An integrator is fitting out a trial packing cell for one soft-fruit grower and needs a self-healing soft finger gripper for its robot arm. The strawberries arrive wet and no two have the same shape. Hard jaws bruise them, while soft fingers are soon cut by crate edges and stalks. A cut should therefore close again when the finger is warmed. A finger past saving must come off with hand tools, without opening the drive.

The grower's staff will take the gripper off for cleaning. It must go back in one position only, so that the taught points still hold. It is wiped down, not hosed, and works indoors at 5 to 35 °C. The cell has no compressed air. The arm gives 12 V, with a separate motor line that its stop circuit cuts. A stop must not drop the fruit. The controller sends a "grip" signal and needs to know whether a fruit is held.

The maker is a small prototype workshop. Its printers take no soft filament, and one fitter assembles each gripper by hand.

| Need | Target or limit |
|---|---|
| Volume | 20 a year |
| Fruit | 30 to 40 mm across |
| Payload | 55 g, wet, lifted at up to 0.5 g |
| Force on the fruit | 4 N at any finger, even if control fails |
| Opening at the tips | clears a 90 mm circle |
| Full closing stroke | 6 s or less |
| Arm flange | ISO 9409-1-50-4-M6 |
| Arm's plug | 12 mm round, 5 pins |
| Flange face to lowest tip | 280 mm or less |
| Width, plug aside | within a 140 mm circle |
| Mass | 550 g or less |
| Supply | 12 V, 2.4 W or less |
| Lubricant | NSF H1 |

---

**What a wet strawberry asks of a finger**

I start from the hold. 55 g lifted at 0.5 g weighs 0.055 × 9.81 × 1.5 = 0.81 N. I assume a friction of 0.3 for wet fruit. I size the grip on a 42 mm fruit, just over the limit, where the finger faces open downward by 6°. At 1.5 N a finger lifts 1.5 × (0.3 cos 6° − sin 6°) = 0.29 N. Two fingers give 0.58 N and drop the fruit. Three give 0.87 N, so I take three, 120° apart.

A stiff jaw with a force loop is the obvious alternative. Near the grip, 1 mm at my drive moves the finger about 2.8 mm at the fruit, so stopping 0.2 mm late dents the fruit by 0.6 mm. A finger with a spring rate of about 0.2 N/mm turns the same error into 0.1 N. I choose a ribbed wedge that bends round the fruit: 110 mm long, 45 mm across the base and 10 mm wide, with two 4.4 mm beams and seven 3.4 mm ribs. I estimate 0.17 to 0.2 N/mm at the fruit, still to be tested, so 1.5 N pushes the finger back by up to 9 mm.

The material is where I fall short. Healing needs a reversible elastomer, which this workshop can't print. I press the fingers from silicone of 80 Shore A, which has the stiffness but doesn't heal. The two-plate mould would also take a healing grade that melts under 120 °C, so that route stays open. At 60 fingers a year one mould is enough.

**One motor for three fingers**

The fruit sits 56 mm below the finger's pivot, so each finger needs 1.5 × 56 = 84 N mm. A small N20 gearmotor gives 15 N mm steadily. One at each pivot would need nearly 6:1 more reduction, three sets of wires near wet fruit, and something to hold the grip at a stop. One motor on the centre line with a screw does all of this once.

The screw lifts a hub. Three 20 mm links pull up the inner ends of three rockers, and the fingers clamped under the rockers swing in. The rocker arm is 23 mm. At the grip it stands 15° up and the link leans 23°, which leaves a lever of 18.1 mm. Each link pulls 84 / 18.1 = 4.6 N, and the three ask 12.8 N of the rod. I count 15 N with friction.

An M5 × 0.8 thread with friction 0.15 and its guides takes 0.62 N mm per newton, so 15 N mm gives 24 N. The current limit, at 32 N mm, gives about 50 N, and I size the load path for that. The flank friction, 0.15 / cos 30° = 0.17, is three times the thread's slope of 0.057. The thread locks itself and needs no brake.

I could turn the screw and make the hub its nut, but then a greased thread turns just above the fruit. Instead a brass nut turns above the disc and the rod only slides. The rod's upper thread never comes below the disc's top. The nut is packed with H1 PTFE grease.

**Keeping the rod straight and the stroke fixed**

The hub travels 11 mm and swings the rockers by 29°. A sintered bronze bush in the frame guides the rod's plain shank. A dog pinned to the rod slides between the cheeks of the bearing tower and stops the rod from turning. It lands on the bush when open and on the tower's roof when shut. Spring pins through the rod place hub and dog, so the stroke needs no setting.

The upper stop also protects the fruit. If control fails on a 40 mm fruit, the fingers are pushed back 15 mm, which at 0.2 N/mm is 3.0 N each. The motor can reach that stop, so the stop sets the limit.

Two 688 bearings carry the nut. Its shoulder takes the grip's pull, and a circlip with a spacer ring takes the opening push. The motor sits on a cap that also holds the outer rings down. A set screw on the shaft's flat drives the nut.

**Printed where it can be, cut where it must run true**

At 20 a year I print the structure. Frame, hub layers, links, rockers and clamp plates are PLA. Drive plate, cap, dog and housing are PETG. The frame is a 110 mm disc, 13 mm thick, with three slotted legs, and the rockers turn directly on M4 screws through 4 mm cheeks. Bush seat, bearing seat and dowel holes are cut after printing, because printed bores won't line up rod and nut. The links are printed on their sides so that the pull runs along the layers. Rod and nut are turned from free-cutting steel and brass. The coupling is aluminium, turned and then milled.

The hub is two equal layers that trap the link pins in grooves, so there are no bolts at the rim. Each finger is held by a small plate through its top window and two M2 screws.

**Wires that don't move**

One U-shaped board slides in round the tower. It carries the regulator, controller, motor bridge and home switch. A five-wire lead runs to the arm's socket and a six-wire lead to the motor and encoder. Neither crosses a moving joint. The socket sits in a panel of the drive plate, so no wire ends in the housing.

Closing stops when the motor current stands 30 mA over the free run, or 0.5 mm before the stop. "Done" goes high if the fruit has added at least 10 mA.

**Building it and taking it off**

Inserts, dowels and bush go into the frame first, then the drive plate and the dog. The hub is built on the rod and pushed up from below, and the dog's pin is driven in through a hole in the tower. Board, nut with bearings, motor with cap, plugs and fingers follow.

Housing and coupling stay on the arm. The gripper parts at the housing's foot: four M3 screws hold it, and two dowels and the socket's panel allow one position. To change the motor I undo those four screws, its plug, the set screw and the two cap screws, then the motor's own two.

**Against the brief**

The model below doesn't yet have the changes I call for under Healing and, for cleaning, in the last paragraph. Apart from one gripper for the tests, I won't release it for building until they are in.

- Payload: to be tested. I calculate 0.87 N against 0.81 N, a thin margin that rests on the assumed friction.
- Fruit of 30 to 40 mm: met in reach. At 30 mm about 8 mm of push-back remains, or 1.4 N by the estimated stiffness, on faces that are nearly upright.
- Force limit: 3.0 N against 4 N, to be tested with the real finger stiffness.
- Opening: met, a 103 mm circle fits between the three tips.
- Closing: met. 200 rpm × 0.8 mm is 2.7 mm/s free. Even at 2 mm/s under full load, 11 mm takes 5.5 s.
- Length: met, 248 mm where the tips hang lowest.
- Width: met, about 124 mm over the open fingers' outer horns.
- Mass: to be weighed. My budget is 420 g, and with the large prints only partly filled I estimate about 460 g. Printed solid, the gripper would pass the limit.
- Power: met, (0.05 + 0.11) A × 12 V = 1.9 W.
- Flange: met, with four M6 clearance holes on a 50 mm circle, a 31.5 mm pilot and a 6 mm pin.
- Plug: met in size and pin count by a GX12 socket. The integrator must still confirm that the arm's plug is a GX12, as an M12 sensor plug won't mate with it.
- Lubricant: met. The nut and the dog have H1 grease. The usual bush, bearings and gearmotor don't come with H1 grades, so I order bush and bearings with H1 lubricants and have the motor's open gears washed out and regreased with H1 grease, which adds some handwork. The spring pins are washed of their oil and go in with the same grease.
- Hold at a stop: met by the thread.
- Held-fruit signal: to be tested. I expect nearly 30 mA from a 30 mm fruit and up to 7 mA from empty fingers, so the 10 mA threshold lies between them if the estimated stiffness holds.
- Finger change: met, two M2 screws each, with the drive closed.
- One position on refitting: met by the two dowels, which have about 0.05 mm of play in the housing's foot.
- 5 to 35 °C: to be tested. PLA softens some 25 °C higher, but finger stiffness and free-run current, which cold grease raises, must be measured at both ends.
- Healing: missed with silicone. The fingers must be pressed from a healing elastomer fit for contact with food; its stiffness, its creep in the grip and how well a cut closes have to be tested first, and it may need thicker beams. A cut finger must come off before it is warmed, as its PLA rocker softens at about 60 °C.
- Volume: met, with no tooling beyond one mould and drill jigs.

The fingers are soft sideways, by my estimate 0.05 N/mm, and sag about 3 mm when held level. The arm should carry fruit tips down and turn gently. There are no seals; the housing keeps out dust and hands, which suits wiping on the arm but not a hose. Once the gripper is taken off for cleaning, its board and motor are bare, because the housing stays behind. That is still open: I must add a cover that screws to the frame in the housing's place.

design.py (build123d, millimetres) builds the pieces and their assembly, and ends with product, the parts list, where each made piece names the folder of its shop programs. Its other words: bodies: what moves as one, the first standing still; joins: how the copies of a body hold; joints: a tree, each at 0 in the pose drawn; after: joints that move first; flexible: thin and springy; stops: copies that meet at the end of a range; loops: pins that close a linkage; couples: gears, screws, belts and cables; followers: pushed along until they touch; cables: drawn only; order: each copy with the way it comes from, and how far; show: about six seconds of the product at work; stands: false if it is held, hung or bolted down; mounted: what a wall, door or bench holds; prop: only held or worked on; flexes: a piece that bends as the hinge; part_of: the larger machine; yearly: how many are made in a year; spec: the ratings, loads, sizes and flows of such a product; drives: what moves each axis; tools: tool points with their payload. Part 1 of 2:

FILE: design.py
"""Three-finger gripper with ribbed, soft fingers.

A gearmotor on the centre line turns a brass nut that pulls an M5 rod up. The hub on the rod
lifts three links, the links tilt three rockers, and the fingers under the rockers swing in.
"""
import math

from build123d import *


LEAD_IN = 0.4  # chamfer of mouths and ends that go together

# ---- Frame: its origin is the middle of the disc's top
FRAME_D = 110
FRAME_H = 63.5
DISC_T = 13
LEG_ANGLES = (90, 210, 330)
LEG_W = 36.5
LEG_INSIDE = 43  # centre line to a leg's flat inner face
SLOT_W = 28.5
SLOT_H = 25
PIVOT_R = 47.5
PIVOT_UP = 7.5  # above the end of the leg
PIVOT_HOLE = 4.2
PIVOT_SINK = 6.2  # a shallow countersink: the head stands proud
ROD_PASSAGE = 6

# ---- Linkage
ROCKER_ARM = 23
ROCKER_END = 6.5  # beyond each hole
ROCKER_W = 24
ROCKER_H = 12
ROCKER_R = 4.5
ROCKER_TILT = 15  # inner end up, closed on the fruit
FORK_W = 12
FORK_ROOM = 6.5  # inner pin to the bottom of the fork
SIDE_PLAY = 0.3  # between the rocker's bosses and the cheeks
BOSS_D = 6
PIN_HOLE = 3.2
LINK_L = 20
LINK_W = 11
LINK_T = 10
HUB_D = 48
HUB_T = 6
HUB_SLIT = 1
HUB_PAD = 18  # the layers meet on this pad
NOTCH_W = 12
NOTCH_R = 11
LINK_PIN_R = 17.5
LINK_PIN_D, LINK_PIN_L = 3, 20  # trapped between the hub's layers
GROOVE_PLAY = 0.1
ROD_D, ROD_PITCH = 5, 0.8
ROD_L, ROD_LOWER, ROD_UPPER = 72, 29, 21  # overall, and its threads for the hub and the drive nut
ROD_SHANK, ROD_END = 4.97, 0.5  # it runs in the bush between the threads; chamfer of the ends
ROD_HOLE = 5.5
ROD_OUT = 1.2  # below the lower nut
CROSS_PIN_D, CROSS_PIN_WALL, CROSS_PIN_SLOT = 2, 0.4, 0.24  # ISO 8752: two of them place and clock hub and dog on the rod
HUB_PIN_L = 16
OPEN, TOUCH, SHUT = -9, -3.7, 2  # the hub's travel from where it holds the fruit

# ---- Finger and clamp
FINGER_L = 110
FINGER_BASE = 45
FINGER_W = 10
FINGER_TAPER = 10  # each beam to the centre line
BEAM_T = 4.4
RIB_T = 3.4
RIB_PITCH = 11.5
RIBS = 7
BAR_T = 4
BAR_AT = 6.3  # tips of the horns to the middle of the base bar
TIP_L = 14  # solid
WINDOW_R = 2.2
HORN_W, HORN_R, HORN_FLARE = 3.6, 1.5, 1  # at its tip; it widens toward the base bar
FINGER_EDGE = 1.3
FINGER_FLEX = 11  # the fruit pushes each finger back by this angle
FINGER_SQUEEZE = -7  # and by this much more with the hub at its top
GRIP_FORCE = 1.5  # newtons at each finger, pushed back so far: 9 mm at 0.17 N/mm or more
SEAT_T = 5.5  # the base bar under the clamp
SEAT_SQUEEZE = 0.3
SEAT_OFF, SEAT_L, SEAT_RAMP = 3, 12, 5  # its thick part: from the middle toward the gripping beam, length, run-out
CLAMP_X = -ROCKER_ARM / 2
CLAMP_L, CLAMP_W, CLAMP_T = 12, 24, 2.6
CLAMP_PITCH = 17.5
CLAMP_HOLE = 2.4

# ---- Drive, measured from the disc's top
BUSH_D, BUSH_L, BUSH_TOP = 9, 5, -5.5  # sintered bronze; it guides the rod and ends the opening
BUSH_SEAT, BUSH_PROUD = 8.95, 0.3
DOG_T, DOG_W, DOG_R = 7, 10, 1
DOG_BACK, DOG_REACH = 10.5, 26.5  # behind and before the rod
DOG_BORE, DOG_PLAY = 5.1, 0.4  # on the rod, and between the tower's cheeks
FIN_FROM, FIN_TO = 12, 17  # it rises beside the tower and carries the paddle over the home switch
SETTER_L, SETTER_OUT, SETTER_UP = 6, 2.1, 7.6  # the home screw: under the paddle, and above the board with the hub open
WAY_FRONT, WAY_BACK = FIN_TO + 0.6, DOG_BACK + 1  # the dog's way through disc, plate and board
WAY_TOP = BUSH_TOP + DOG_T + SHUT - OPEN  # its roof ends the closing
PUNCH_HOLE = 3  # through the tower, for the dog's pin
PLATE_D, PLATE_T = 61.4, 3
BEARING_BORE, BEARING_D, BEARING_W = 8, 16, 5  # 688
BEARING_Z = 16.5
BEARING_TOP = BEARING_Z + 2 * BEARING_W
LEDGE_D = 14.4  # touches the outer rings only; the tower's is bored with the seat, as the circlip's lugs turn inside it
TOWER_D = 22
EAR_R, EAR_D, EAR_BLEND, EAR_FROM = 12.5, 8.4, 1.5, 11.5  # the board slides in under the ears
JOURNAL_D, SHOULDER_D = 8.005, 10.4  # k5 in the bearings; the shoulder takes the grip's pull
CLIP_GROOVE_D, CLIP_GROOVE_W, CLIP_T = 7.6, 0.9, 0.8  # DIN 471 for 8
RING_D, RING_T = 10, 1  # over the circlip, on the inner ring only
CLIP_Z = BEARING_Z - RING_T
NUT_FOOT, NUT_TOP = 13, 41.4
NUT_THREAD_L, NUT_CORE_L = 20.5, 22  # the room beyond the rod's tip holds grease
NUT_SOCKET = 3.02  # for the N20's shaft
SHAFT_SCREW_D, SHAFT_SCREW_L, SHAFT_SCREW_Z = 3, 4, 38.6  # it bears on the shaft's flat
KEY_HOLE = 4  # through the cap, for that screw
MOTOR_W, MOTOR_H = 12, 10  # N20 face
MOTOR_Z, MOTOR_SEAT_T = 46, 2.6  # the cap's top
MOTOR_SCREWS, MOTOR_HOLE = 9, 1.8  # between the two M1.6, and their holes
MOTOR_BOSS_HOLE = 4.2
MOTOR_SHAFT, MOTOR_FLAT = 3, 2.5
ENCODER_Z = 26.5  # its board behind the motor's face
DOWEL_D, DOWEL_L, DOWEL_R = 3, 8, 22  # two locate the plate on the disc, and two the housing's foot
DOWEL_ANGLES = (20, 160)
DOWEL_IN, DOWEL_DEPTH = 5.4, 7.5
DOWEL_PRESS, DOWEL_SLIP = 2.98, 3.05  # reamed
POST_R, POST_D, POST_TOP = 25.5, 7, 6
POST_ANGLES = (50, 130, 230, 310)
INSERT_D, INSERT_L, INSERT_HOLE = 4, 5.7, 8  # M3 heat-set inserts
M3_HOLE, M3_CLOSE = 3.6, 3.4
PANEL_Y, PANEL_T, PANEL_W, PANEL_H = 29.5, 3, 22, 26  # it carries the socket and keys the housing
GUSSET_T, GUSSET_L = 2, 9
SOCKET_Z, SOCKET_HOLE, SOCKET_FRONT = 18, 12.2, 9.5  # GX12
SOCKET_PIN_R, SOCKET_TAIL = 2.7, 10

# ---- Board
BOARD_D, BOARD_T = 60, 1.6
BOARD_GAP = 0.6  # round the bearing tower and the dog
BOARD_HOLE = 3.5
BOARD_TOP = POST_TOP + BOARD_T
SWITCH_AT = (-4, -22)
SWITCH_PITCH, SWITCH_HOLE, SWITCH_FOOT = 5.08, 1.4, 1.5
SWITCH_T, SWITCH_LIFT = 5.8, 12.5
SWITCH_HINGE = (-5.4, 5.3, SWITCH_T / 2)
PH_PITCH, PH_HOLE, PH_H, PH_PLUG_TOP = 2, 0.75, 6, 8  # JST PH
SUPPLY_AT, SUPPLY_PINS = (-26, 0), 5
LEAD_AT, LEAD_PINS = (25, 0), 6
WIRE_D, SOLDERED = 0.8, 1.5  # AWG 28; its stiff end at a solder cup
LOOP_H = 18  # the supply lead's slack above its plug

# ---- Housing and coupling, which stay on the arm
HOUSING_D, HOUSING_BORE = 67, 62  # the arm's M6 screws go in through it
FOOT_D, FOOT_T, FOOT_R, FOOT_BLEND = 92, 4, 40, 1.2
FOOT_ANGLES = (60, 120, 240, 300)
WASHER_D, WASHER_T = 9, 0.8  # ISO 7093 under the foot screws: 9 MPa at 0.3 N m
COLLAR_Z, COLLAR_H = 68, 3  # the ledge, and the bored rim that centres the coupling
COLLAR_BORE, COLLAR_LIP = 40, 2  # inside the ledge, which runs out into the wall at 45 degrees
COLLAR_R, COLLAR_ANGLES = 27, (20, 110, 200, 290)  # four screws draw the coupling down on inserts
COLLAR_CBORE, COLLAR_CBORE_H = 6.2, 3.4
BOLT_WAY = 11.4  # through the ledge
COUPLING_D, COUPLING_T = 63, 10  # ISO 9409-1-50-4-M6 tool flange
COUPLING_PLAY = 0.06
PILOT_D, PILOT_H = 31.5, 3
FLANGE_PCD, FLANGE_HOLE, FLANGE_CBORE, FLANGE_CBORE_H = 50, 6.6, 11, 6.5
FLANGE_ANGLES = (45, 135, 225, 315)
FLANGE_DOWEL, FLANGE_DOWEL_L, FLANGE_DOWEL_OUT = 6, 20, 5  # one pin clocks arm, coupling and housing
FLANGE_DOWEL_HOLE, FLANGE_DOWEL_SLIP = 5.98, 6.05
RECESS_D, RECESS_H = 36, 6.5  # room for the motor's lead
WELL_D, WELL_H = 24, 11.5  # and for its encoder

# ---- The fruit
BERRY_BELOW = 56  # its widest belt under the main pivots
BERRY_DENT = 0.3  # into the soft fingers
BERRY_PROFILE = [(0, -24.5), (0.18, -23), (0.44, -18.5), (0.72, -12), (0.94, -4.5), (1, 1), (0.93, 6), (0.72, 10), (0.4, 11.8), (0, 11.2)]  # share of the radius, height
SEEDS = 130
SEPALS, SEPAL_T = 10, 0.8
SEPAL_ARCS = ([(6, 1.6), (12, 1), (18, -1.7)], [(6, 2.2), (12, 4), (18, 3.6)])  # radius, height over the crown: every other one curls up

# ---- Standard sizes: across flats and height of nuts; head diameter, head height and key of screws
NUTS = {2: (4, 1.6), 3: (5.5, 2.4), 4: (7, 3.2), 5: (8, 2.5)}
CAP_HEADS = {1.6: (3, 1.6, 1.5), 2: (3.8, 2, 1.5), 3: (5.5, 3, 2.5)}
THIN_NUT_H = NUTS[ROD_D][1]
SUNK_HEAD_D, SUNK_RIM, PIVOT_SCREW_L = 7.8, 0.4, 45  # DIN 7991 M4

# ---- Places that follow from the sizes
FINGER_LEAN = math.radians(ROCKER_TILT - FINGER_FLEX)
CLAMP_Z = -ROCKER_H / 2 - SEAT_T
SEAT_DOWN = BAR_AT + (BAR_T - SEAT_T - SEAT_SQUEEZE) / 2  # tips of the horns to the middle of the seat
HORNS = (Vector(CLAMP_X, CLAMP_Z + SEAT_T / 2).rotate(Axis.Z, -ROCKER_TILT)
         + Vector(SEAT_OFF, SEAT_DOWN).rotate(Axis.Z, FINGER_FLEX - ROCKER_TILT))  # outward and upward from the main pivot
TIP_HALF = FINGER_BASE / 2 - FINGER_L * math.tan(math.radians(FINGER_TAPER))
PIVOT_Z = (FINGER_L - TIP_HALF) * math.cos(FINGER_LEAN) + TIP_HALF - HORNS.Y  # the tips reach z = 0
TOP_Z = PIVOT_Z - PIVOT_UP + FRAME_H
BERRY_Z = PIVOT_Z - BERRY_BELOW
FACE_LEAN = math.radians(FINGER_TAPER) - FINGER_LEAN  # the gripping faces open downward
BERRY_R = (PIVOT_R + HORNS.X - FINGER_BASE / 2 * math.cos(FINGER_LEAN) + BERRY_DENT
           + (BERRY_BELOW - 1.5 + HORNS.Y + FINGER_BASE / 2 * math.sin(FINGER_LEAN)) * math.tan(FACE_LEAN))
PIN_R = PIVOT_R - ROCKER_ARM * math.cos(math.radians(ROCKER_TILT))
PIN_Z = PIVOT_Z + ROCKER_ARM * math.sin(math.radians(ROCKER_TILT))
LINK_LEAN = math.degrees(math.asin((PIN_R - LINK_PIN_R) / LINK_L))
HUB_Z = PIN_Z + LINK_L * math.cos(math.radians(LINK_LEAN))
HUB_HALF = HUB_T + HUB_SLIT / 2
HUB_PIN_AT = ROD_OUT + THIN_NUT_H + HUB_HALF  # above the rod's lower end
ROD_Z = HUB_Z - HUB_PIN_AT
DOG_Z = TOP_Z + BUSH_TOP - OPEN
DOG_PIN_AT = DOG_Z + DOG_T / 2 - ROD_Z
PADDLE_Z = BOARD_TOP + SETTER_UP + SETTER_OUT - BUSH_TOP  # above the dog's underside
DOG_H = PADDLE_Z + INSERT_L
HEAD_PROUD = SUNK_RIM + (SUNK_HEAD_D - PIVOT_SINK) / 2
DOWELS = [(radius, angle) for radius in (DOWEL_R, FOOT_R) for angle in DOWEL_ANGLES]

UP = (Align.CENTER, Align.CENTER, Align.MIN)
DOWN = (Align.CENTER, Align.CENTER, Align.MAX)


def polar(radius, angle):
    return radius * math.cos(math.radians(angle)), radius * math.sin(math.radians(angle))


def ring(radius, angles, z=0):
    return [(*polar(radius, a), z) for a in angles]


def pin_row(at, pins, pitch):
    """Places of a row of pins along y."""
    return [(at[0], at[1] + (k - (pins - 1) / 2) * pitch) for k in range(pins)]


def switch_pins():
    return [(SWITCH_AT[0] + k * SWITCH_PITCH, SWITCH_AT[1]) for k in (-1, 0, 1)]


def round_edges(part, radius, z):
    """The circular edges of that radius at that height."""
    return [e for e in part.edges().filter_by(GeomType.CIRCLE) if abs(e.radius - radius) < 1e-3 and abs(e.arc_center.Z - z) < 1e-3 and abs(e.normal().Z) > 0.99]


# ======== Frame and linkage ========
def make_frame():
    with BuildPart() as frame:
        Cylinder(FRAME_D / 2, DISC_T, align=DOWN)
        with BuildSketch():  # legs
            with PolarLocations(LEG_INSIDE, len(LEG_ANGLES), LEG_ANGLES[0]):
                Rectangle(FRAME_D / 2, LEG_W, align=(Align.MIN, Align.CENTER))
            Circle(FRAME_D / 2, mode=Mode.INTERSECT)
        extrude(amount=-FRAME_H)
        with BuildSketch(Plane.XY.offset(-FRAME_H)):  # slots for the rockers
            with PolarLocations(PIVOT_R, len(LEG_ANGLES), LEG_ANGLES[0]):
                Rectangle(FRAME_D / 4, SLOT_W)
        extrude(amount=SLOT_H, mode=Mode.SUBTRACT)
        for angle in LEG_ANGLES:
            with Locations(Rot(0, 0, angle) * Pos(PIVOT_R, -LEG_W / 2, PIVOT_UP - FRAME_H) * Rot(90, 0, 0)):
                CounterSinkHole(PIVOT_HOLE / 2, PIVOT_SINK / 2, LEG_W + 1, 90)
        Hole(ROD_PASSAGE / 2)
        with BuildSketch():  # the dog's way
            with Locations((0, (WAY_BACK - WAY_FRONT) / 2)):
                RectangleRounded(DOG_W + 2 * BOARD_GAP, WAY_BACK + WAY_FRONT, DOG_R)
        extrude(amount=BUSH_TOP - BUSH_PROUD, mode=Mode.SUBTRACT)
        with Locations((0, 0, BUSH_TOP - BUSH_PROUD)):
            CounterSinkHole(BUSH_SEAT / 2, BUSH_SEAT / 2 + LEAD_IN, BUSH_L - BUSH_PROUD, 90)
        with Locations(*ring(POST_R, POST_ANGLES), *ring(FOOT_R, FOOT_ANGLES)):
            Hole(INSERT_D / 2, INSERT_HOLE)
        with Locations(*[polar(*place) for place in DOWELS]):
            CounterSinkHole(DOWEL_PRESS / 2, DOWEL_PRESS / 2 + LEAD_IN, DOWEL_DEPTH, 90)
    return frame.part


def make_hub_layer():
    """One of the two equal layers; they meet on z = 0, where the link pins lie."""
    with BuildPart() as hub:
        with BuildSketch(Plane.XY.offset(-HUB_HALF)):
            Circle(HUB_D / 2)
            with PolarLocations(NOTCH_R, len(LEG_ANGLES), LEG_ANGLES[0]):
                Rectangle(HUB_D / 2, NOTCH_W, align=(Align.MIN, Align.CENTER), mode=Mode.SUBTRACT)
        extrude(amount=HUB_T)
        Cylinder(HUB_PAD / 2, HUB_SLIT / 2, align=DOWN)
        with Locations(*[Rot(0, 0, a) * Pos(LINK_PIN_R, 0, 0) * Rot(90, 0, 0) for a in LEG_ANGLES]):  # pin grooves
            Cylinder((LINK_PIN_D + GROOVE_PLAY) / 2, LINK_PIN_L + 4 * GROOVE_PLAY, mode=Mode.SUBTRACT)
        with Locations(Location((0, NOTCH_R, 0), (90, 0, 0))):  # groove for the rod's cross pin, open to one notch
            Cylinder((CROSS_PIN_D + GROOVE_PLAY) / 2, NOTCH_R + HUB_PIN_L / 2 + 2 * GROOVE_PLAY, align=UP, mode=Mode.SUBTRACT)
        CounterSinkHole(ROD_HOLE / 2, ROD_HOLE / 2 + LEAD_IN, HUB_HALF, 90)
    return hub.part


def make_rod():
    """Stands on its lower end. M5 at both ends, with a plain shank between."""
    with BuildPart() as rod:
        Cylinder(ROD_SHANK / 2, ROD_L, align=UP)
        Cylinder(ROD_D / 2, ROD_LOWER, align=UP)
        with Locations((0, 0, ROD_L)):
            Cylinder(ROD_D / 2, ROD_UPPER, align=DOWN)
        chamfer(round_edges(rod, ROD_D / 2, 0) + round_edges(rod, ROD_D / 2, ROD_L), ROD_END)
        with Locations(Location((0, 0, HUB_PIN_AT), (90, 0, 0)), Location((0, 0, DOG_PIN_AT), (0, 90, 0))):
            Cylinder(CROSS_PIN_D / 2, 2 * ROD_D, mode=Mode.SUBTRACT)
    return rod.part


def make_link():
    """Hangs from its upper pin, which lies along y."""
    with BuildPart() as link:
        with BuildSketch(Plane.XZ):
            SlotCenterPoint((0, -LINK_L / 2), (0, 0), LINK_W)
            with Locations((0, 0), (0, -LINK_L)):
                Circle(PIN_HOLE / 2, mode=Mode.SUBTRACT)
        extrude(amount=LINK_T / 2, both=True)
        chamfer(link.faces().filter_by(Axis.Y).edges(), LEAD_IN)
    return link.part


def make_rocker():
    """The main pivot lies along y through the origin, the fork points to -x."""
    boss_h = (SLOT_W - ROCKER_W) / 2 - SIDE_PLAY
    with BuildPart() as rocker:
        with BuildSketch(Plane.XZ):
            with Locations((-ROCKER_ARM / 2, 0)):
                RectangleRounded(ROCKER_ARM + 2 * ROCKER_END, ROCKER_H, ROCKER_R)
        extrude(amount=ROCKER_W / 2, both=True)
        with Locations((FORK_ROOM - ROCKER_ARM, 0, 0)):
            Box(ROCKER_ARM, FORK_W, ROCKER_H, align=(Align.MAX, Align.CENTER, Align.CENTER), mode=Mode.SUBTRACT)
        chamfer(rocker.faces().filter_by(Axis.Y).edges().filter_by(lambda e: abs(e.center().X - FORK_ROOM + ROCKER_ARM) > 0.01), LEAD_IN)
        with Locations(Location((0, ROCKER_W / 2, 0), (-90, 0, 0)), Location((0, -ROCKER_W / 2, 0), (90, 0, 0))):  # bosses take up the side play
            Cone(BOSS_D / 2 + boss_h, BOSS_D / 2, boss_h, align=UP)
        with BuildSketch(Plane.XZ):
            Circle(PIVOT_HOLE / 2)
            with Locations((-ROCKER_ARM, 0)):
                Circle(PIN_HOLE / 2)
        extrude(amount=SLOT_W / 2, both=True, mode=Mode.SUBTRACT)
        with Locations((CLAMP_X, CLAMP_PITCH / 2), (CLAMP_X, -CLAMP_PITCH / 2)):
            Hole(CLAMP_HOLE / 2)
    return rocker.part


def make_clamp_plate():
    with BuildPart() as plate:
        Box(CLAMP_L, CLAMP_W, CLAMP_T, align=DOWN)
        chamfer(plate.faces().sort_by(Axis.Z)[-1].edges(), LEAD_IN)  # so that it doesn't cut the finger
        with GridLocations(0, CLAMP_PITCH, 1, 2):
            Hole(CLAMP_HOLE / 2)
    return plate.part


def make_finger():
    """Lies flat, horns on y = 0 and tip toward -y; the gripping beam is at -x."""
    taper = math.radians(FINGER_TAPER)

    def outside(depth):
        return FINGER_BASE / 2 - depth * math.tan(taper)

    def inside(depth):
        return outside(depth) - BEAM_T / math.cos(taper)

    bar_top, bar_foot = BAR_AT - BAR_T / 2, BAR_AT + BAR_T / 2
    seat_top = bar_foot - SEAT_T - SEAT_SQUEEZE
    horn = [(outside(0), 0), (outside(0) - HORN_W, 0), (inside(bar_top) - HORN_FLARE, -bar_top)]
    seat = [(SEAT_L / 2 + SEAT_RAMP, -bar_top), (SEAT_L / 2, -seat_top), (-SEAT_L / 2, -seat_top), (-SEAT_L / 2 - SEAT_RAMP, -bar_top)]
    with BuildPart() as finger:
        with BuildSketch() as outline:
            Polygon((-outside(FINGER_L), -FINGER_L), (outside(FINGER_L), -FINGER_L), *horn, *[(x - SEAT_OFF, y) for x, y in seat], *[(-x, y) for x, y in horn[::-1]], align=None)
            fillet(outline.vertices().filter_by(lambda v: -BAR_AT < v.Y < -0.01), WINDOW_R)
            fillet(outline.vertices().filter_by(lambda v: abs(v.Y) < 1e-6), HORN_R)
            fillet(outline.vertices().group_by(Axis.Y)[0], TIP_HALF)
            for k in range(RIBS + 1):
                top = BAR_AT + k * RIB_PITCH + RIB_T / 2 if k else bar_foot
                foot = BAR_AT + (k + 1) * RIB_PITCH - RIB_T / 2 if k < RIBS else FINGER_L - TIP_L
                with BuildSketch(mode=Mode.SUBTRACT) as window:
                    Polygon((-inside(top), -top), (-inside(foot), -foot), (inside(foot), -foot), (inside(top), -top), align=None)
                    fillet(window.vertices(), min(WINDOW_R, inside(foot)))
        extrude(amount=FINGER_W / 2, both=True)
        fillet(finger.faces().filter_by(Axis.Z).edges(), FINGER_EDGE)
    return finger.part


# ======== Drive ========
def tower_outline():
    """The bearing tower with its two ears."""
    with BuildSketch() as tower:
        Circle(TOWER_D / 2)
        SlotCenterToCenter(2 * EAR_R, EAR_D)
        fillet(tower.vertices().filter_by(lambda v: 1 < abs(v.X) < EAR_R - 0.5 and abs(v.Y) > 1), EAR_BLEND)
    return tower.sketch


def make_drive_nut():
    """M5 nut and journal below, socket for the N20's shaft above. It is packed with PTFE grease for food plant (NSF H1)."""
    with BuildPart() as nut:
        with BuildSketch(Plane.XZ):
            Polygon((0, NUT_FOOT), (JOURNAL_D / 2 - LEAD_IN, NUT_FOOT), (JOURNAL_D / 2, NUT_FOOT + LEAD_IN), (JOURNAL_D / 2, CLIP_Z - CLIP_GROOVE_W),
                    (CLIP_GROOVE_D / 2, CLIP_Z - CLIP_GROOVE_W), (CLIP_GROOVE_D / 2, CLIP_Z), (JOURNAL_D / 2, CLIP_Z),
                    (JOURNAL_D / 2, BEARING_TOP), (SHOULDER_D / 2, BEARING_TOP), (SHOULDER_D / 2, NUT_TOP), (0, NUT_TOP), align=None)
        revolve(axis=Axis.Z)
        with Locations((0, 0, NUT_TOP)):
            CounterSinkHole(NUT_SOCKET / 2, NUT_SOCKET / 2 + LEAD_IN, NUT_TOP - NUT_FOOT, 90)
        with Locations(Location((0, 0, NUT_FOOT), (180, 0, 0))):
            Hole((ROD_D - ROD_PITCH) / 2, NUT_CORE_L)
            CounterSinkHole(ROD_D / 2, ROD_D / 2 + LEAD_IN, NUT_THREAD_L, 90)
        with Locations(Location((0, 0, SHAFT_SCREW_Z), (-90, 0, 0))):  # tapped right through: the set screw goes in on the side of the flat
            Hole(SHAFT_SCREW_D / 2)
    return nut.part


def make_drive_plate():
    """Carries the bearing tower, whose cheeks guide the dog, the board's posts and the socket's panel."""
    tower, ears = tower_outline(), EAR_R + EAR_D
    with BuildPart() as plate:
        extrude(tower, amount=BEARING_TOP)
        with BuildSketch(Plane.XZ):  # the ears grow out at 45 degrees
            Polygon((TOWER_D / 2, 0), (ears, 0), (ears, EAR_FROM + ears - TOWER_D / 2), (TOWER_D / 2, EAR_FROM), align=None)
        revolve(axis=Axis.Z, mode=Mode.SUBTRACT)
        Cylinder(PLATE_D / 2, PLATE_T, align=UP)
        chamfer(round_edges(plate, PLATE_D / 2, 0) + round_edges(plate, PLATE_D / 2, PLATE_T), LEAD_IN)
        with Locations(*ring(POST_R, POST_ANGLES)):
            Cylinder(POST_D / 2, POST_TOP, align=UP)
            Hole(M3_HOLE / 2)
        with Locations((0, PANEL_Y + PANEL_T, 0)):
            Box(PANEL_W, PANEL_T + GUSSET_L, PLATE_T, align=(Align.CENTER, Align.MAX, Align.MIN))
        with BuildSketch(Plane.XZ.offset(-PANEL_Y)) as panel:  # the socket drops into a slot
            Rectangle(PANEL_W, PANEL_H, align=(Align.CENTER, Align.MIN))
            with Locations((0, PANEL_H)):
                SlotCenterToCenter(2 * (PANEL_H - SOCKET_Z), SOCKET_HOLE, rotation=90, mode=Mode.SUBTRACT)
            chamfer(panel.vertices().group_by(Axis.Y)[-1], LEAD_IN)
        extrude(amount=-PANEL_T)
        with BuildSketch(*[Plane.YZ.offset(side * (PANEL_W - GUSSET_T) / 2) for side in (1, -1)]):
            Polygon((PANEL_Y - GUSSET_L, PLATE_T), (PANEL_Y, PLATE_T), (PANEL_Y, PANEL_H - GUSSET_T), align=None)
        extrude(amount=GUSSET_T / 2, both=True)
        with Locations((0, (WAY_BACK - WAY_FRONT) / 2, 0)):
            Box(DOG_W + DOG_PLAY, WAY_BACK + WAY_FRONT, WAY_TOP, align=UP, mode=Mode.SUBTRACT)
        with Locations(Location((0, 0, DOG_Z - TOP_Z + DOG_T / 2), (0, 90, 0))):
            Cylinder(PUNCH_HOLE / 2, TOWER_D + 1, mode=Mode.SUBTRACT)
        with Locations((0, 0, BEARING_TOP)):
            CounterSinkHole(BEARING_D / 2, BEARING_D / 2 + LEAD_IN, 2 * BEARING_W, 90)
            Hole(LEDGE_D / 2, BEARING_TOP - WAY_TOP)
            with GridLocations(2 * EAR_R, 0, 2, 1):
                Hole(INSERT_D / 2, INSERT_HOLE)
        with Locations(*[Location(p, (180, 0, 0)) for p in ring(DOWEL_R, DOWEL_ANGLES)]):
            CounterSinkHole(DOWEL_SLIP / 2, DOWEL_SLIP / 2 + LEAD_IN, PLATE_T, 90)
    return plate.part


def make_bearing_cap():
    """Holds the outer rings down and carries the motor; the two lift off together. The motor's shaft centres it."""
    tower, height = tower_outline(), MOTOR_Z - BEARING_TOP
    with BuildPart() as cap:
        extrude(tower, amount=height)
        Cylinder(LEDGE_D / 2, height - MOTOR_SEAT_T, align=UP, mode=Mode.SUBTRACT)
        Hole(MOTOR_BOSS_HOLE / 2)
        with GridLocations(MOTOR_SCREWS, 0, 2, 1):
            Hole(MOTOR_HOLE / 2)
        with GridLocations(2 * EAR_R, 0, 2, 1):
            Hole(M3_HOLE / 2)
        with Locations(Location((0, 0, SHAFT_SCREW_Z - BEARING_TOP), (-90, 0, 0))):
            Cylinder(KEY_HOLE / 2, TOWER_D, align=UP, mode=Mode.SUBTRACT)
    return cap.part


def make_dog():
    """Pinned on the rod: keeps it from turning, meets both stops squarely and carries the screw that presses the home switch."""
    with BuildPart() as dog:
        with BuildSketch(Plane.YZ) as side:
            Polygon((DOG_BACK, 0), (DOG_BACK, DOG_T), (-FIN_FROM, DOG_T), (-FIN_FROM, DOG_H), (-DOG_REACH, DOG_H),
                    (-DOG_REACH, PADDLE_Z), (-FIN_TO, PADDLE_Z), (-FIN_TO, 0), align=None)
            fillet(side.vertices(), DOG_R)
        extrude(amount=DOG_W / 2, both=True)
        chamfer(dog.faces().filter_by(Axis.X).edges(), LEAD_IN)
        with Locations(Location((0, 0, 0), (180, 0, 0))):
            CounterSinkHole(DOG_BORE / 2, DOG_BORE / 2 + LEAD_IN, DOG_T, 90)
        with Locations(Location((0, 0, DOG_T / 2), (0, 90, 0))):
            Hole(CROSS_PIN_D / 2)
        with Locations((0, SWITCH_AT[1], 0)):
            Hole(INSERT_D / 2)
    return dog.part


def board_outline():
    """A U that slides in round the tower."""
    with BuildSketch() as outline:
        Circle(BOARD_D / 2)
        with Locations((0, BOARD_D / 2)):
            SlotCenterToCenter(BOARD_D, TOWER_D + 2 * BOARD_GAP, rotation=90, mode=Mode.SUBTRACT)
        RectangleRounded(DOG_W + 2 * BOARD_GAP, 2 * WAY_FRONT, DOG_R, mode=Mode.SUBTRACT)
        fillet(outline.vertices().group_by(Axis.Y)[-1], DOG_R)
    return outline.sketch


def make_driver_board():
    outline = board_outline()
    with BuildPart() as board:
        extrude(outline, amount=BOARD_T)
        with Locations(*ring(POST_R, POST_ANGLES)):
            Hole(BOARD_HOLE / 2)
        with Locations(*switch_pins()):
            Hole(SWITCH_HOLE / 2)
        with Locations(*pin_row(SUPPLY_AT, SUPPLY_PINS, PH_PITCH), *pin_row(LEAD_AT, LEAD_PINS, PH_PITCH)):
            Hole(PH_HOLE / 2)
    return board.part


def make_housing():
    """No wire ends in it. The gripper is parted from the arm at its foot, where two dowels and the socket's panel allow one place only."""
    seat_r, top, play = (COUPLING_D + COUPLING_PLAY) / 2, COLLAR_Z + COLLAR_H, (HOUSING_BORE - PLATE_D) / 2
    with BuildPart() as housing:
        with BuildSketch(Plane.XZ):
            Polygon((HOUSING_BORE / 2 + LEAD_IN, 0), (FOOT_D / 2 - LEAD_IN, 0), (FOOT_D / 2, LEAD_IN), (FOOT_D / 2, FOOT_T),
                    (HOUSING_D / 2 + FOOT_BLEND, FOOT_T), (HOUSING_D / 2, FOOT_T + FOOT_BLEND), (HOUSING_D / 2, top),
                    (seat_r + LEAD_IN, top), (seat_r, top - LEAD_IN), (seat_r, COLLAR_Z), (COLLAR_BORE / 2, COLLAR_Z), (COLLAR_BORE / 2, COLLAR_Z - COLLAR_LIP),
                    (HOUSING_BORE / 2, COLLAR_Z - COLLAR_LIP - (HOUSING_BORE - COLLAR_BORE) / 2), (HOUSING_BORE / 2, LEAD_IN), align=None)
        revolve(axis=Axis.Z)
        Box(PANEL_W + 2 * play, PANEL_Y + SOCKET_FRONT + 1, PANEL_H + play, align=(Align.CENTER, Align.MIN, Align.MIN), mode=Mode.SUBTRACT)
        with Locations(*ring(FOOT_R, FOOT_ANGLES)):
            Hole(M3_HOLE / 2)
        with Locations(*[Location(p, (180, 0, 0)) for p in ring(FOOT_R, DOWEL_ANGLES)]):
            CounterSinkHole(DOWEL_SLIP / 2, DOWEL_SLIP / 2 + LEAD_IN, FOOT_T, 90)
        with Locations(*ring(FLANGE_PCD / 2, FLANGE_ANGLES)):
            Hole(BOLT_WAY / 2)
        with Locations(*ring(COLLAR_R, COLLAR_ANGLES)):
            Hole(INSERT_D / 2)
        with Locations((FLANGE_PCD / 2, 0, COLLAR_Z)):
            CounterSinkHole(FLANGE_DOWEL_SLIP / 2, FLANGE_DOWEL_SLIP / 2 + LEAD_IN, COLLAR_Z, 90)
    return housing.part


def make_coupling():
    """Fits the arm's ISO 9409-1-50-4-M6 flange."""
    with BuildPart() as coupling:
        Cylinder(COUPLING_D / 2, COUPLING_T, align=UP)
        Cylinder(PILOT_D / 2, COUPLING_T + PILOT_H, align=UP)
        chamfer(round_edges(coupling, COUPLING_D / 2, 0) + round_edges(coupling, COUPLING_D / 2, COUPLING_T) + round_edges(coupling, PILOT_D / 2, COUPLING_T + PILOT_H), LEAD_IN)
        Cylinder(RECESS_D / 2, RECESS_H, align=UP, mode=Mode.SUBTRACT)
        Cylinder(WELL_D / 2, WELL_H, align=UP, mode=Mode.SUBTRACT)
        with Locations(*[Location(p, (180, 0, 0)) for p in ring(FLANGE_PCD / 2, FLANGE_ANGLES)]):
            CounterBoreHole(FLANGE_HOLE / 2, FLANGE_CBORE / 2, FLANGE_CBORE_H)
        with Locations((FLANGE_PCD / 2, 0, 0)):
            Hole(FLANGE_DOWEL_HOLE / 2)
        with Locations(*ring(COLLAR_R, COLLAR_ANGLES, COUPLING_T)):
            CounterBoreHole(M3_CLOSE / 2, COLLAR_CBORE / 2, COLLAR_CBORE_H)
    return coupling.part


# ======== Standard parts ========
def hex_socket(across_flats, top, depth):
    with BuildPart() as socket:
        with BuildSketch(Plane.XY.offset(top)):
            RegularPolygon(across_flats / 2, 6, major_radius=False)
        extrude(amount=-depth)
    return socket.part


def make_nut(d):
    across_flats, height = NUTS[d]
    corner = across_flats / math.sqrt(3)
    bevel = (corner - across_flats / 2) * math.tan(math.radians(30))
    with BuildPart() as nut:
        with BuildSketch():
            RegularPolygon(across_flats / 2, 6, major_radius=False)
        extrude(amount=height)
        with BuildSketch(Plane.XZ):
            Polygon((d / 2, 0), (0.49 * across_flats, 0), (corner + 0.05, 1.3 * bevel), (corner + 0.05, height - 1.3 * bevel), (0.49 * across_flats, height), (d / 2, height), align=None)
        revolve(axis=Axis.Z, mode=Mode.INTERSECT)
    return nut.part


def make_cap_screw(d, length):
    head_d, head_h, key = CAP_HEADS[d]
    socket = hex_socket(key, head_h, 0.55 * head_h)
    with BuildPart() as screw:
        Cylinder(head_d / 2, head_h, align=UP)
        Cylinder(d / 2, length, align=DOWN)
        chamfer(round_edges(screw, head_d / 2, head_h) + round_edges(screw, d / 2, -length), 0.1 * d)
        add(socket, mode=Mode.SUBTRACT)
    return screw.part


def make_button_screw(length):
    socket = hex_socket(2, 1.65, 1.1)
    with BuildPart() as screw:
        with BuildSketch(Plane.XZ):
            with BuildLine():
                Polyline((1.25, 1.65), (0, 1.65), (0, -length), (1.15, -length), (1.5, 0.35 - length), (1.5, 0), (2.85, 0), (2.85, 0.3))
                RadiusArc((2.85, 0.3), (1.25, 1.65), -3)
            make_face()
        revolve(axis=Axis.Z)
        add(socket, mode=Mode.SUBTRACT)
    return screw.part


def make_pivot_screw():
    socket = hex_socket(2.5, 0, 1.8)
    with BuildPart() as screw:
        with BuildSketch(Plane.XZ):
            Polygon((0, 0), (0, -PIVOT_SCREW_L), (1.6, -PIVOT_SCREW_L), (2, 0.4 - PIVOT_SCREW_L), (2, 2 - SUNK_RIM - SUNK_HEAD_D / 2), (SUNK_HEAD_D / 2, -SUNK_RIM), (SUNK_HEAD_D / 2, 0), align=None)
        revolve(axis=Axis.Z)
        add(socket, mode=Mode.SUBTRACT)
    return screw.part


def make_set_screw(length):
    socket = hex_socket(1.5, 0, 2)
    with BuildPart() as screw:
        Cylinder(3 / 2, length, align=DOWN)
        chamfer(round_edges(screw, 3 / 2, -length), 0.5)
        add(socket, mode=Mode.SUBTRACT)
    return screw.part


def make_sleeve(d, bore, length, edge):
    """A bush, a spacer or a washer."""
    with BuildPart() as sleeve:
        Cylinder(d / 2, length, align=UP)
        chamfer(sleeve.edges().filter_by(GeomType.CIRCLE), edge)
        Hole(bore / 2)
    return sleeve.part


def make_pin(d, length):
    with BuildPart() as pin:
        Cylinder(d / 2, length, align=UP)
        chamfer(pin.edges().filter_by(GeomType.CIRCLE), 0.1 * d)
    return pin.part


def make_spring_pin(length):
    """Its middle lies on the origin, its slot faces -y."""
    with BuildPart() as pin:
        Cylinder(CROSS_PIN_D / 2, length)
        chamfer(pin.edges().filter_by(GeomType.CIRCLE), CROSS_PIN_WALL / 2)
        Hole(CROSS_PIN_D / 2 - CROSS_PIN_WALL)
        Box(CROSS_PIN_SLOT, CROSS_PIN_D, length, align=(Align.CENTER, Align.MAX, Align.CENTER), mode=Mode.SUBTRACT)
    return pin.part


def make_insert():
    with BuildPart() as insert:
        Cylinder(INSERT_D / 2, INSERT_L, align=DOWN)
        Hole(3 / 2)
    return insert.part


def make_bearing_inner():
    with BuildPart() as inner:
        Cylinder(5.3, BEARING_W, align=UP)
        Hole(BEARING_BORE / 2)
        chamfer(inner.edges().filter_by(GeomType.CIRCLE).group_by(SortBy.RADIUS)[0], 0.25)
    return inner.part


def make_bearing_outer():
    """With its balls and shields."""
    with BuildPart() as outer:
        Cylinder(BEARING_D / 2, BEARING_W, align=UP)
        chamfer(outer.edges().filter_by(GeomType.CIRCLE), 0.2)
        Hole(5.35)
        with Locations((0, 0, 0), (0, 0, BEARING_W)):
            Cylinder(7.1, 0.5, mode=Mode.SUBTRACT)
    return outer.part


def make_circlip():
    with BuildPart() as clip:
        with BuildSketch() as flat:
            with Locations((0, 0.3)):
                Circle(5)  # off centre: the ring thins toward its lugs
            Rectangle(6.6, 8, align=(Align.CENTER, Align.MAX))
            Circle(7, mode=Mode.INTERSECT)
            Circle(CLIP_GROOVE_D / 2, mode=Mode.SUBTRACT)
            Rectangle(1.8, 8, align=(Align.CENTER, Align.MAX), mode=Mode.SUBTRACT)
            fillet(flat.vertices().filter_by(lambda v: v.Y < 0), 0.2)
            with Locations((2.1, -5.4), (-2.1, -5.4)):
                Circle(0.6, mode=Mode.SUBTRACT)
        extrude(amount=CLIP_T)
    return clip.part


def make_gearmotor():
    """N20 with its encoder; the face lies on z = 0, the shaft points to +z."""
    with BuildPart() as motor:
        Box(MOTOR_W, MOTOR_H, 1.5, align=DOWN)  # the gearbox's plates and posts
        with Locations((0, 0, -8)):
            Box(MOTOR_W, MOTOR_H, 1, align=DOWN)
        with Locations((4.9, -3.9, -0.5), (-4.9, 3.9, -0.5)):
            Cylinder(1, 8, align=DOWN)
        with Locations((-1.8, -1.8, -8.2)):
            Cylinder(2.9, 3.2, align=UP)  # a middle gear
        Cylinder(2, 0.8, align=UP)
        Cylinder(MOTOR_SHAFT / 2 + 0.03, 4, mode=Mode.SUBTRACT)
        with GridLocations(MOTOR_SCREWS, 0, 2, 1):
            Cylinder(0.8, 4, mode=Mode.SUBTRACT)
        with BuildSketch(Plane.XY.offset(-9)):  # can
            Circle(MOTOR_W / 2)
            Rectangle(MOTOR_W + 1, MOTOR_H, mode=Mode.INTERSECT)
        extrude(amount=-15)
        with Locations((0, 0, -24)):
            Cylinder(2.5, 1, align=DOWN)
            Cylinder(0.5, 6, align=DOWN)
            with GridLocations(8, 0, 2, 1):
                Box(0.4, 1.8, 3, align=DOWN)  # terminals
        with Locations((0, 0, -ENCODER_Z)):
            Box(MOTOR_W, MOTOR_H, 1)
        with Locations((0, 0, -32)):
            Cylinder(3.8, 3, align=UP)  # the encoder's magnet
    return motor.part


def make_gearmotor_shaft():
    with BuildPart() as shaft:
        with Locations((0, 0, -4.5)):
            Cylinder(MOTOR_SHAFT / 2, 14.5, align=UP)
        with Locations((0, MOTOR_FLAT - MOTOR_SHAFT / 2, 1)):
            Box(MOTOR_SHAFT, MOTOR_SHAFT, 10, align=(Align.CENTER, Align.MIN, Align.MIN), mode=Mode.SUBTRACT)
        with BuildSketch(Plane.XY.offset(-4.5)):  # the last gear
            Circle(3.3)
            with PolarLocations(3.5, 22):
                Rectangle(0.9, 0.5)
        extrude(amount=2.8)
    return shaft.part


def make_switch_case():
    """The mounting holes lie on y = 0, the lever at +y."""
    with BuildPart() as case:
        with Locations((0, 3.25 - SWITCH_FOOT, SWITCH_T / 2)):
            Box(12.8, 6.5, SWITCH_T)
        chamfer(case.edges().filter_by(Axis.Z), 0.4)
        with GridLocations(6.5, 0, 2, 1):
            Hole(1)
        with Locations((-1.5, 3.6, SWITCH_T / 2)):
            Box(2.5, 2.8, 1.7, mode=Mode.SUBTRACT)  # the plunger's guide
        with Locations(SWITCH_HINGE):
            Cylinder(0.65, 3.4, mode=Mode.SUBTRACT)
        with BuildSketch(Plane.XY.offset(SWITCH_T - 1.2)):  # joint of case and cover
            with Locations((0, 3.25 - SWITCH_FOOT)):
                Rectangle(12.8, 6.5)
                Rectangle(12.4, 6.1, mode=Mode.SUBTRACT)
        extrude(amount=0.15, mode=Mode.SUBTRACT)
    return case.part


def make_switch_lever():
    with BuildPart() as lever:
        with Locations(Location(SWITCH_HINGE, (0, 0, SWITCH_LIFT))):
            Cylinder(0.6, 3.2)
            Box(10.8, 0.3, 3.2, align=(Align.MIN, Align.CENTER, Align.CENTER))
        with Locations(Location((-1.5, 5.03, SWITCH_T / 2), (90, 0, 0))):
            Cylinder(0.8, 2.06)  # plunger
    return lever.part


def make_switch_terminals():
    with BuildPart() as terminals:
        with Locations((0, -SWITCH_FOOT, SWITCH_T / 2)):
            with GridLocations(SWITCH_PITCH, 0, 3, 1):
                Box(0.5, 3.5, 1.2, align=(Align.CENTER, Align.MAX, Align.CENTER))
    return terminals.part


def make_header(pins):
    """JST PH, upright, its row along y; the slot in one wall keys the plug."""
    row = (pins - 1) * PH_PITCH
    with BuildPart() as header:
        with Locations((0.55, 0, 0)):
            Box(4.5, row + 3.9, PH_H, align=UP)
        with Locations((0.55, 0, 1.8)):
            Box(3.5, row + 2.9, PH_H, align=UP, mode=Mode.SUBTRACT)
        with Locations((-1.5, 0, 1.8)):
            Box(1, row - 1, PH_H, align=UP, mode=Mode.SUBTRACT)
        with Locations(*[(*p, 1) for p in pin_row((0, 0), pins, PH_PITCH)]):
            Box(0.5, 0.5, 8.4)
    return header.part


def make_plug(pins):
    row = (pins - 1) * PH_PITCH
    with BuildPart() as plug:
        with Locations((0.55, 0, 1.8)):
            Box(3.54, row + 2.85, PH_H - 1.8, align=UP)  # held by friction
        with Locations((0.55, 0, PH_H)):
            Box(4.5, row + 3.8, PH_PLUG_TOP - PH_H, align=UP)
        with Locations((-1.35, 0, 1.8)):
            Box(0.7, row - 1.2, PH_H - 1.8, align=UP)  # key
        with Locations(*pin_row((0, 0), pins, PH_PITCH)):
            Box(0.5, 0.5, 5.5, align=UP, mode=Mode.SUBTRACT)
    return plug.part


def make_socket_shell():
    """GX12: the panel's back lies on z = 0, the arm's plug comes from +z."""
    with BuildPart() as shell:
        with Locations((0, 0, -6.5)):
            Cylinder(6, 6.5 + SOCKET_FRONT, align=UP)
        Cylinder(7.5, 2, align=DOWN)
        chamfer(shell.faces().sort_by(Axis.Z)[-1].edges(), 0.4)
        Hole(4.8)
        with Locations((0, 4.8, 0)):
            Box(2.2, 1.2, 10, align=UP, mode=Mode.SUBTRACT)  # keyway
    return shell.part


def make_socket_insert():
    with BuildPart() as insert:
        with Locations((0, 0, -6.5)):
            Cylinder(4.8, 7.5, align=UP)
        with PolarLocations(SOCKET_PIN_R, SUPPLY_PINS, 270):
            Hole(0.45)
    return insert.part


def make_socket_pins():
    with BuildPart() as pins:
        with BuildSketch(Plane.XY.offset(-SOCKET_TAIL)):
            with PolarLocations(SOCKET_PIN_R, SUPPLY_PINS, 270):
                Circle(0.45)
        extrude(amount=17.5)
    return pins.part


def make_socket_nut():
    with BuildPart() as nut:
        with BuildSketch():
            RegularPolygon(7, 6, major_radius=False)
            Circle(6, mode=Mode.SUBTRACT)
        extrude(amount=2)
    return nut.part


# ======== The fruit that it holds ========
def make_strawberry():
    points = [(share * BERRY_R, z) for share, z in BERRY_PROFILE]
    with BuildPart() as berry:
        with BuildSketch(Plane.XZ):
            with BuildLine():
                skin = Spline(*points, tangents=((1, 0), (-1, 0)))
                Line(points[-1], points[0])
            make_face()
        revolve(axis=Axis.Z)
        pits = []
        for k in range(SEEDS):  # set by the golden angle
            along = 0.8 * ((k + 1) / SEEDS) ** 0.68
            spot, way = skin @ along, skin % along
            pits.append(Rot(0, 0, 137.5 * k + 40) * Pos(spot.X + 0.35 * way.Y, 0, spot.Y - 0.35 * way.X) * Rot(0, math.degrees(math.atan2(way.X, way.Y)), 0))
        with Locations(*pits):
            Sphere(0.9, mode=Mode.SUBTRACT)
    return berry.part


def make_calyx():
    crown = BERRY_PROFILE[-1][1]
    with BuildPart() as calyx:
        for k, arc in enumerate(SEPAL_ARCS):
            under = [(0, crown), *[(r, crown + h) for r, h in arc]]
            over = [(r, z + SEPAL_T) for r, z in under]
            with BuildPart():
                with BuildSketch(Plane.XZ):
                    with BuildLine():
                        Spline(*under)
                        Spline(*over)
                        Line(under[0], over[0])
                        Line(under[-1], over[-1])
                    make_face()
                revolve(axis=Axis.Z)
                with BuildSketch():
                    with PolarLocations(9 - k, SEPALS // 2, 360 / SEPALS * (1 - k) + 10):
                        Ellipse(8 - 2 * k, 2)
                extrude(amount=2 * crown, mode=Mode.INTERSECT)
        with Locations((0, 0, crown)):
            Cone(1.5, 4, 2.4, align=UP)
    return calyx.part

# ======== Places ========
ARMS = [Rot(0, 0, a) for a in LEG_ANGLES]
PIVOTS = [arm * Pos(PIVOT_R, 0, PIVOT_Z) for arm in ARMS]
ROCKERS = [pivot * Rot(0, ROCKER_TILT, 0) for pivot in PIVOTS]
LINKS = [arm * Pos(LINK_PIN_R, 0, HUB_Z) * Rot(0, -LINK_LEAN, 0) for arm in ARMS]
PIN_SIDES = (1, -1, 1)  # where the head of each inner screw lies
PINS = [rocker * Pos(-ROCKER_ARM, 0, 0) * Rot(-90 * side, 0, 0) for rocker, side in zip(ROCKERS, PIN_SIDES)]
CLAMP_HOLES = [rocker * Pos(CLAMP_X, side * CLAMP_PITCH / 2, 0) for rocker in ROCKERS for side in (1, -1)]
SEATS = [rocker * Pos(CLAMP_X, 0, CLAMP_Z + SEAT_T / 2) for rocker in ROCKERS]
TOP = Pos(0, 0, TOP_Z)
MOTOR = TOP * Pos(0, 0, MOTOR_Z) * Rot(0, 180, 0)
SWITCH = TOP * Pos(*SWITCH_AT, BOARD_TOP + SWITCH_FOOT) * Rot(90, 0, 0) * Pos(0, 0, -SWITCH_T / 2)
SOCKET = TOP * Pos(0, PANEL_Y, SOCKET_Z) * Rot(-90, 0, 0)
SUPPLY = TOP * Pos(*SUPPLY_AT, BOARD_TOP)
LEAD = TOP * Pos(*LEAD_AT, BOARD_TOP)

if __name__ == "__main__":
    hub_layer, link, rocker, clamp_plate, finger = make_hub_layer(), make_link(), make_rocker(), make_clamp_plate(), make_finger()
    thin_nut, pivot_nut, pin_nut, clamp_nut = make_nut(5), make_nut(4), make_nut(3), make_nut(2)
    pivot_screw, pin_screw, clamp_screw, motor_screw = make_pivot_screw(), make_button_screw(30), make_cap_screw(2, 22), make_cap_screw(1.6, 4)
    foot_screw, plate_screw, cap_screw = make_cap_screw(3, 10), make_cap_screw(3, 12), make_cap_screw(3, 25)
    washer = make_sleeve(WASHER_D, 3.2, WASHER_T, 0.1)
    link_pin, dowel, insert = make_pin(LINK_PIN_D, LINK_PIN_L), make_pin(DOWEL_D, DOWEL_L), make_insert()
    inner_ring, outer_ring = make_bearing_inner(), make_bearing_outer()
    assembly = Compound(children=[
        TOP * make_frame(),  # Frame-1
        Pos(0, 0, HUB_Z) * hub_layer,  # Hub layer-1
        Pos(0, 0, HUB_Z) * Rot(0, 180, 0) * hub_layer,  # Hub layer-2
        Pos(0, 0, ROD_Z) * make_rod(),  # Rod-1
        Pos(0, 0, HUB_Z) * Rot(90, 0, 0) * make_spring_pin(HUB_PIN_L),  # Hub pin-1
        Pos(0, 0, HUB_Z - HUB_HALF - THIN_NUT_H) * Rot(0, 0, 15) * thin_nut,  # Thin nut-1
        Pos(0, 0, HUB_Z + HUB_HALF) * Rot(0, 0, 5) * thin_nut,  # Thin nut-2
        *[place * Rot(90, 0, 0) * Pos(0, 0, -LINK_PIN_L / 2) * link_pin for place in LINKS],  # Link pin
        *[place * link for place in LINKS],  # Link
        *[place * rocker for place in ROCKERS],  # Rocker
        *[place * Rot(0, -FINGER_FLEX, 0) * Pos(SEAT_OFF, 0, SEAT_DOWN) * Rot(90, 0, 0) * finger for place in SEATS],  # Finger
        *[place * Pos(CLAMP_X, 0, CLAMP_Z) * clamp_plate for place in ROCKERS],  # Clamp plate
        *[place * Pos(0, 0, CLAMP_Z - CLAMP_T) * Rot(180, 0, 0) * clamp_screw for place in CLAMP_HOLES],  # Clamp screw
        *[place * Pos(0, 0, ROCKER_H / 2) * Rot(0, 0, 10) * clamp_nut for place in CLAMP_HOLES],  # Clamp nut
        *[place * Pos(0, 0, ROCKER_W / 2) * pin_screw for place in PINS],  # Pin screw
        *[place * Pos(0, 0, -ROCKER_W / 2) * Rot(180, 0, 20) * pin_nut for place in PINS],  # Pin nut
        *[place * Pos(0, -LEG_W / 2 - HEAD_PROUD, 0) * Rot(90, 0, 30) * pivot_screw for place in PIVOTS],  # Pivot screw
        *[place * Pos(0, LEG_W / 2, 0) * Rot(-90, 0, 30) * pivot_nut for place in PIVOTS],  # Pivot nut
        *[TOP * Pos(p) * insert for p in ring(POST_R, POST_ANGLES) + ring(FOOT_R, FOOT_ANGLES)],  # Frame insert
        *[TOP * Pos(*polar(*place), -DOWEL_IN) * dowel for place in DOWELS],  # Dowel
        TOP * Pos(0, 0, BUSH_TOP - BUSH_L) * make_sleeve(BUSH_D, ROD_D, BUSH_L, 0.3),  # Rod bush-1
        TOP * make_drive_plate(),  # Drive plate-1
        *[TOP * Pos(side * EAR_R, 0, BEARING_TOP) * insert for side in (1, -1)],  # Tower insert
        *[TOP * Pos(0, 0, BEARING_Z + k * BEARING_W) * inner_ring for k in range(2)],  # Bearing inner ring
        *[TOP * Pos(0, 0, BEARING_Z + k * BEARING_W) * outer_ring for k in range(2)],  # Bearing outer ring
        TOP * make_drive_nut(),  # Drive nut-1
        TOP * Pos(0, 0, CLIP_Z) * make_sleeve(RING_D, BEARING_BORE + 0.1, RING_T, 0.1),  # Spacer ring-1
        TOP * Pos(0, 0, CLIP_Z - CLIP_T) * make_circlip(),  # Circlip-1
        TOP * Pos(0, 0, BEARING_TOP) * make_bearing_cap(),  # Bearing cap-1
        *[TOP * Pos(side * EAR_R, 0, MOTOR_Z) * cap_screw for side in (1, -1)],  # Cap screw
        Pos(0, 0, DOG_Z) * make_dog(),  # Dog-1
        Pos(0, 0, ROD_Z + DOG_PIN_AT) * Rot(0, 0, 90) * Rot(90, 0, 0) * make_spring_pin(DOG_W),  # Dog pin-1
        Pos(0, SWITCH_AT[1], DOG_Z + DOG_H) * insert,  # Dog insert-1
        Pos(0, SWITCH_AT[1], DOG_Z + PADDLE_Z - SETTER_OUT + SETTER_L) * make_set_screw(SETTER_L),  # Home screw-1
        MOTOR * make_gearmotor(),  # Gearmotor-1
        MOTOR * make_gearmotor_shaft(),  # Gearmotor shaft-1
        *[MOTOR * Pos(side * MOTOR_SCREWS / 2, 0, MOTOR_SEAT_T) * motor_screw for side in (1, -1)],  # Motor screw
        TOP * Pos(0, MOTOR_FLAT - MOTOR_SHAFT / 2 + SHAFT_SCREW_L, SHAFT_SCREW_Z) * Rot(-90, 0, 0) * make_set_screw(SHAFT_SCREW_L),  # Shaft screw-1
        TOP * Pos(0, 0, POST_TOP) * make_driver_board(),  # Driver board-1
        *[TOP * Pos(p) * plate_screw for p in ring(POST_R, POST_ANGLES, BOARD_TOP)],  # Plate screw
        SWITCH * make_switch_case(),  # Home switch-1
        SWITCH * make_switch_lever(),  # Home switch lever-1
        SWITCH * make_switch_terminals(),  # Home switch terminals-1
        SUPPLY * make_header(SUPPLY_PINS),  # Supply header-1
        SUPPLY * make_plug(SUPPLY_PINS),  # Supply plug-1
        LEAD * make_header(LEAD_PINS),  # Motor header-1
        LEAD * make_plug(LEAD_PINS),  # Motor plug-1
        TOP * make_housing(),  # Housing-1
        *[TOP * Pos(p) * insert for p in ring(COLLAR_R, COLLAR_ANGLES, COLLAR_Z)],  # Collar insert
        *[TOP * Pos(p) * washer for p in ring(FOOT_R, FOOT_ANGLES, FOOT_T)],  # Foot washer
        *[TOP * Pos(p) * foot_screw for p in ring(FOOT_R, FOOT_ANGLES, FOOT_T + WASHER_T)],  # Foot screw
        SOCKET * make_socket_shell(),  # Socket shell-1
        SOCKET * make_socket_insert(),  # Socket insert-1
        SOCKET * make_socket_pins(),  # Socket pins-1
        SOCKET * Pos(0, 0, PANEL_T) * make_socket_nut(),  # Socket nut-1
        TOP * Pos(0, 0, COLLAR_Z) * make_coupling(),  # Coupling-1
        TOP * Pos(FLANGE_PCD / 2, 0, COLLAR_Z + COUPLING_T + FLANGE_DOWEL_OUT - FLANGE_DOWEL_L) * make_pin(FLANGE_DOWEL, FLANGE_DOWEL_L),  # Flange dowel-1
        *[TOP * Pos(p) * plate_screw for p in ring(COLLAR_R, COLLAR_ANGLES, COLLAR_Z + COUPLING_T - COLLAR_CBORE_H)],  # Collar screw
        Pos(0, 0, BERRY_Z) * make_strawberry(),  # Strawberry-1
        Pos(0, 0, BERRY_Z) * make_calyx(),  # Calyx-1
    ])


# ======== The product ========
def spot(place, x=0, y=0, z=0):
    return [round(v, 3) for v in (place * Pos(x, y, z)).position]


def way(place, x=0, y=0, z=0):
    return [round(v, 5) for v in (place * Pos(x, y, z)).position - place.position]


def copies(name, *numbers):
    return [f"{name}-{n}" for n in numbers]


def made(folder, material, finish):
    return {"folder": folder, "material": material, "finish": finish}


def thread(male, d, pitch, start, end):
    return {"male": male, "d": d, "pitch": pitch, "from": start, "to": end}


def spring_pin(length, grams):
    """Washed of the maker's oil and driven in with NSF H1 grease."""
    return {"bought": f"slotted spring pin ISO 8752 {CROSS_PIN_D} x {length}, heavy duty, 2.82 kN", "material": "spring steel", "finish": "oiled spring steel", "grams": grams, "flexible": True}


def supply_wire(k, colour):
    """From a solder cup of the socket, sideways past the tower, up into a loop and down into the plug."""
    x, y, z = spot(SOCKET, *polar(SOCKET_PIN_R, 270 + 72 * (2 - k)), -SOCKET_TAIL)
    end = [*pin_row(SUPPLY_AT, SUPPLY_PINS, PH_PITCH)[k], TOP_Z + BOARD_TOP + PH_PLUG_TOP]
    bend = 4.2 + 0.45 * x
    side = y - SOLDERED - bend
    return {"d": WIRE_D, "finish": f"{colour} plastic", "through": [
        ["frame", [x, y, z], [0, -1, 0]], ["frame", [x, y - SOLDERED, z], [0, -1, 0]], ["frame", [x - bend, side, z], [-1, 0, 0]],
        ["frame", [-TOWER_D + k, side, end[2] + LOOP_H - 6], [0, 0, 1]], ["frame", [end[0], end[1], end[2] + LOOP_H - 6], [0, 0, -1]], ["frame", end, [0, 0, -1]]]}


def motor_wire(k, colour):
    """From a pad at the edge of the encoder's board, through the housing's ledge, out past the cap and down into the plug."""
    start = spot(MOTOR, -MOTOR_W / 2, 1.5 * (k - 2.5), -ENCODER_Z)
    end = [*pin_row(LEAD_AT, LEAD_PINS, PH_PITCH)[k], TOP_Z + BOARD_TOP + PH_PLUG_TOP]
    return {"d": WIRE_D, "finish": f"{colour} plastic", "through": [
        ["frame", start, [1, 0, 0]], ["frame", [EAR_R, start[1], TOP_Z + COLLAR_Z - COLLAR_LIP], [0, 0, -1]],
        ["frame", [end[0] + 3, end[1], TOP_Z + SHAFT_SCREW_Z], [0, 0, -1]], ["frame", end, [0, 0, -1]]]}


def finger_steps(n, place):
    pair = 2 * n - 1, 2 * n
    return [{"group": f"finger {n}", "steps": [
                {"put": [f"Rocker-{n}"]},
                {"put": [f"Finger-{n}"], "from": way(place, z=-1), "travel": 20},
                {"put": [f"Clamp plate-{n}"], "from": way(place, y=1), "travel": 30},
                {"put": copies("Clamp screw", *pair), "from": way(place, z=-1), "travel": 25},
                {"put": copies("Clamp nut", *pair), "from": way(place, z=1), "travel": 6}]},
            {"put": [f"@finger {n}"], "from": [0, 0, -1], "travel": 30},
            {"put": [f"Pivot screw-{n}"], "from": way(place, y=-1), "travel": 48},
            {"put": [f"Pivot nut-{n}"], "from": way(place, y=1), "travel": 10},
            {"put": [f"Pin screw-{n}"], "from": way(PINS[n - 1], z=1), "travel": 32},
            {"put": [f"Pin nut-{n}"], "from": way(PINS[n - 1], z=-1), "travel": 8}]


def from_above(*names, travel=20):
    return {"put": list(names), "from": [0, 0, 1], "travel": travel}


def from_below(*names, travel=20):
    return {"put": list(names), "from": [0, 0, -1], "travel": travel}


def fingers_at(angle):
    return {f"finger {n} bend": angle for n in THREE}


THREE, FOUR = (1, 2, 3), (1, 2, 3, 4)
RATED, PEAK = 24, 50  # newtons on the rod
BLACK, GREY, AMBER = "#1c1d1e plastic", "#414448 plastic", "#bd5c08 plastic"
GEARMOTOR = "micro metal gear motor N20, 12 V, 200 rpm, encoder"
MICROSWITCH = "subminiature microswitch with lever, 13 x 6, 3 A, PCB"
GX12 = "GX aviation connector, 12 mm panel socket, 5 pins, 125 V, 3 A"

product = {
    "name": "Three-finger gripper with soft fingers",
    "yearly": 20,
    "part_of": "robot arm",
    "stands": False,
    "mounted": ["Coupling-1"],
    "pieces": {
        "Frame": made("frame", "PLA", BLACK),
        "Hub layer": made("hub_layer", "PLA", GREY),
        "Link": made("link", "PLA", GREY),
        "Rocker": made("rocker", "PLA", GREY),
        "Clamp plate": made("clamp_plate", "PLA", GREY),
        # It is pressed in a mould, as the printers take no soft filament; the healing grade melts into the same mould under 120 C
        "Finger": made("finger", "silicone", AMBER),
        "Drive plate": made("drive_plate", "PETG", BLACK),
        "Bearing cap": made("bearing_cap", "PETG", GREY),
        "Dog": made("dog", "PETG", GREY),
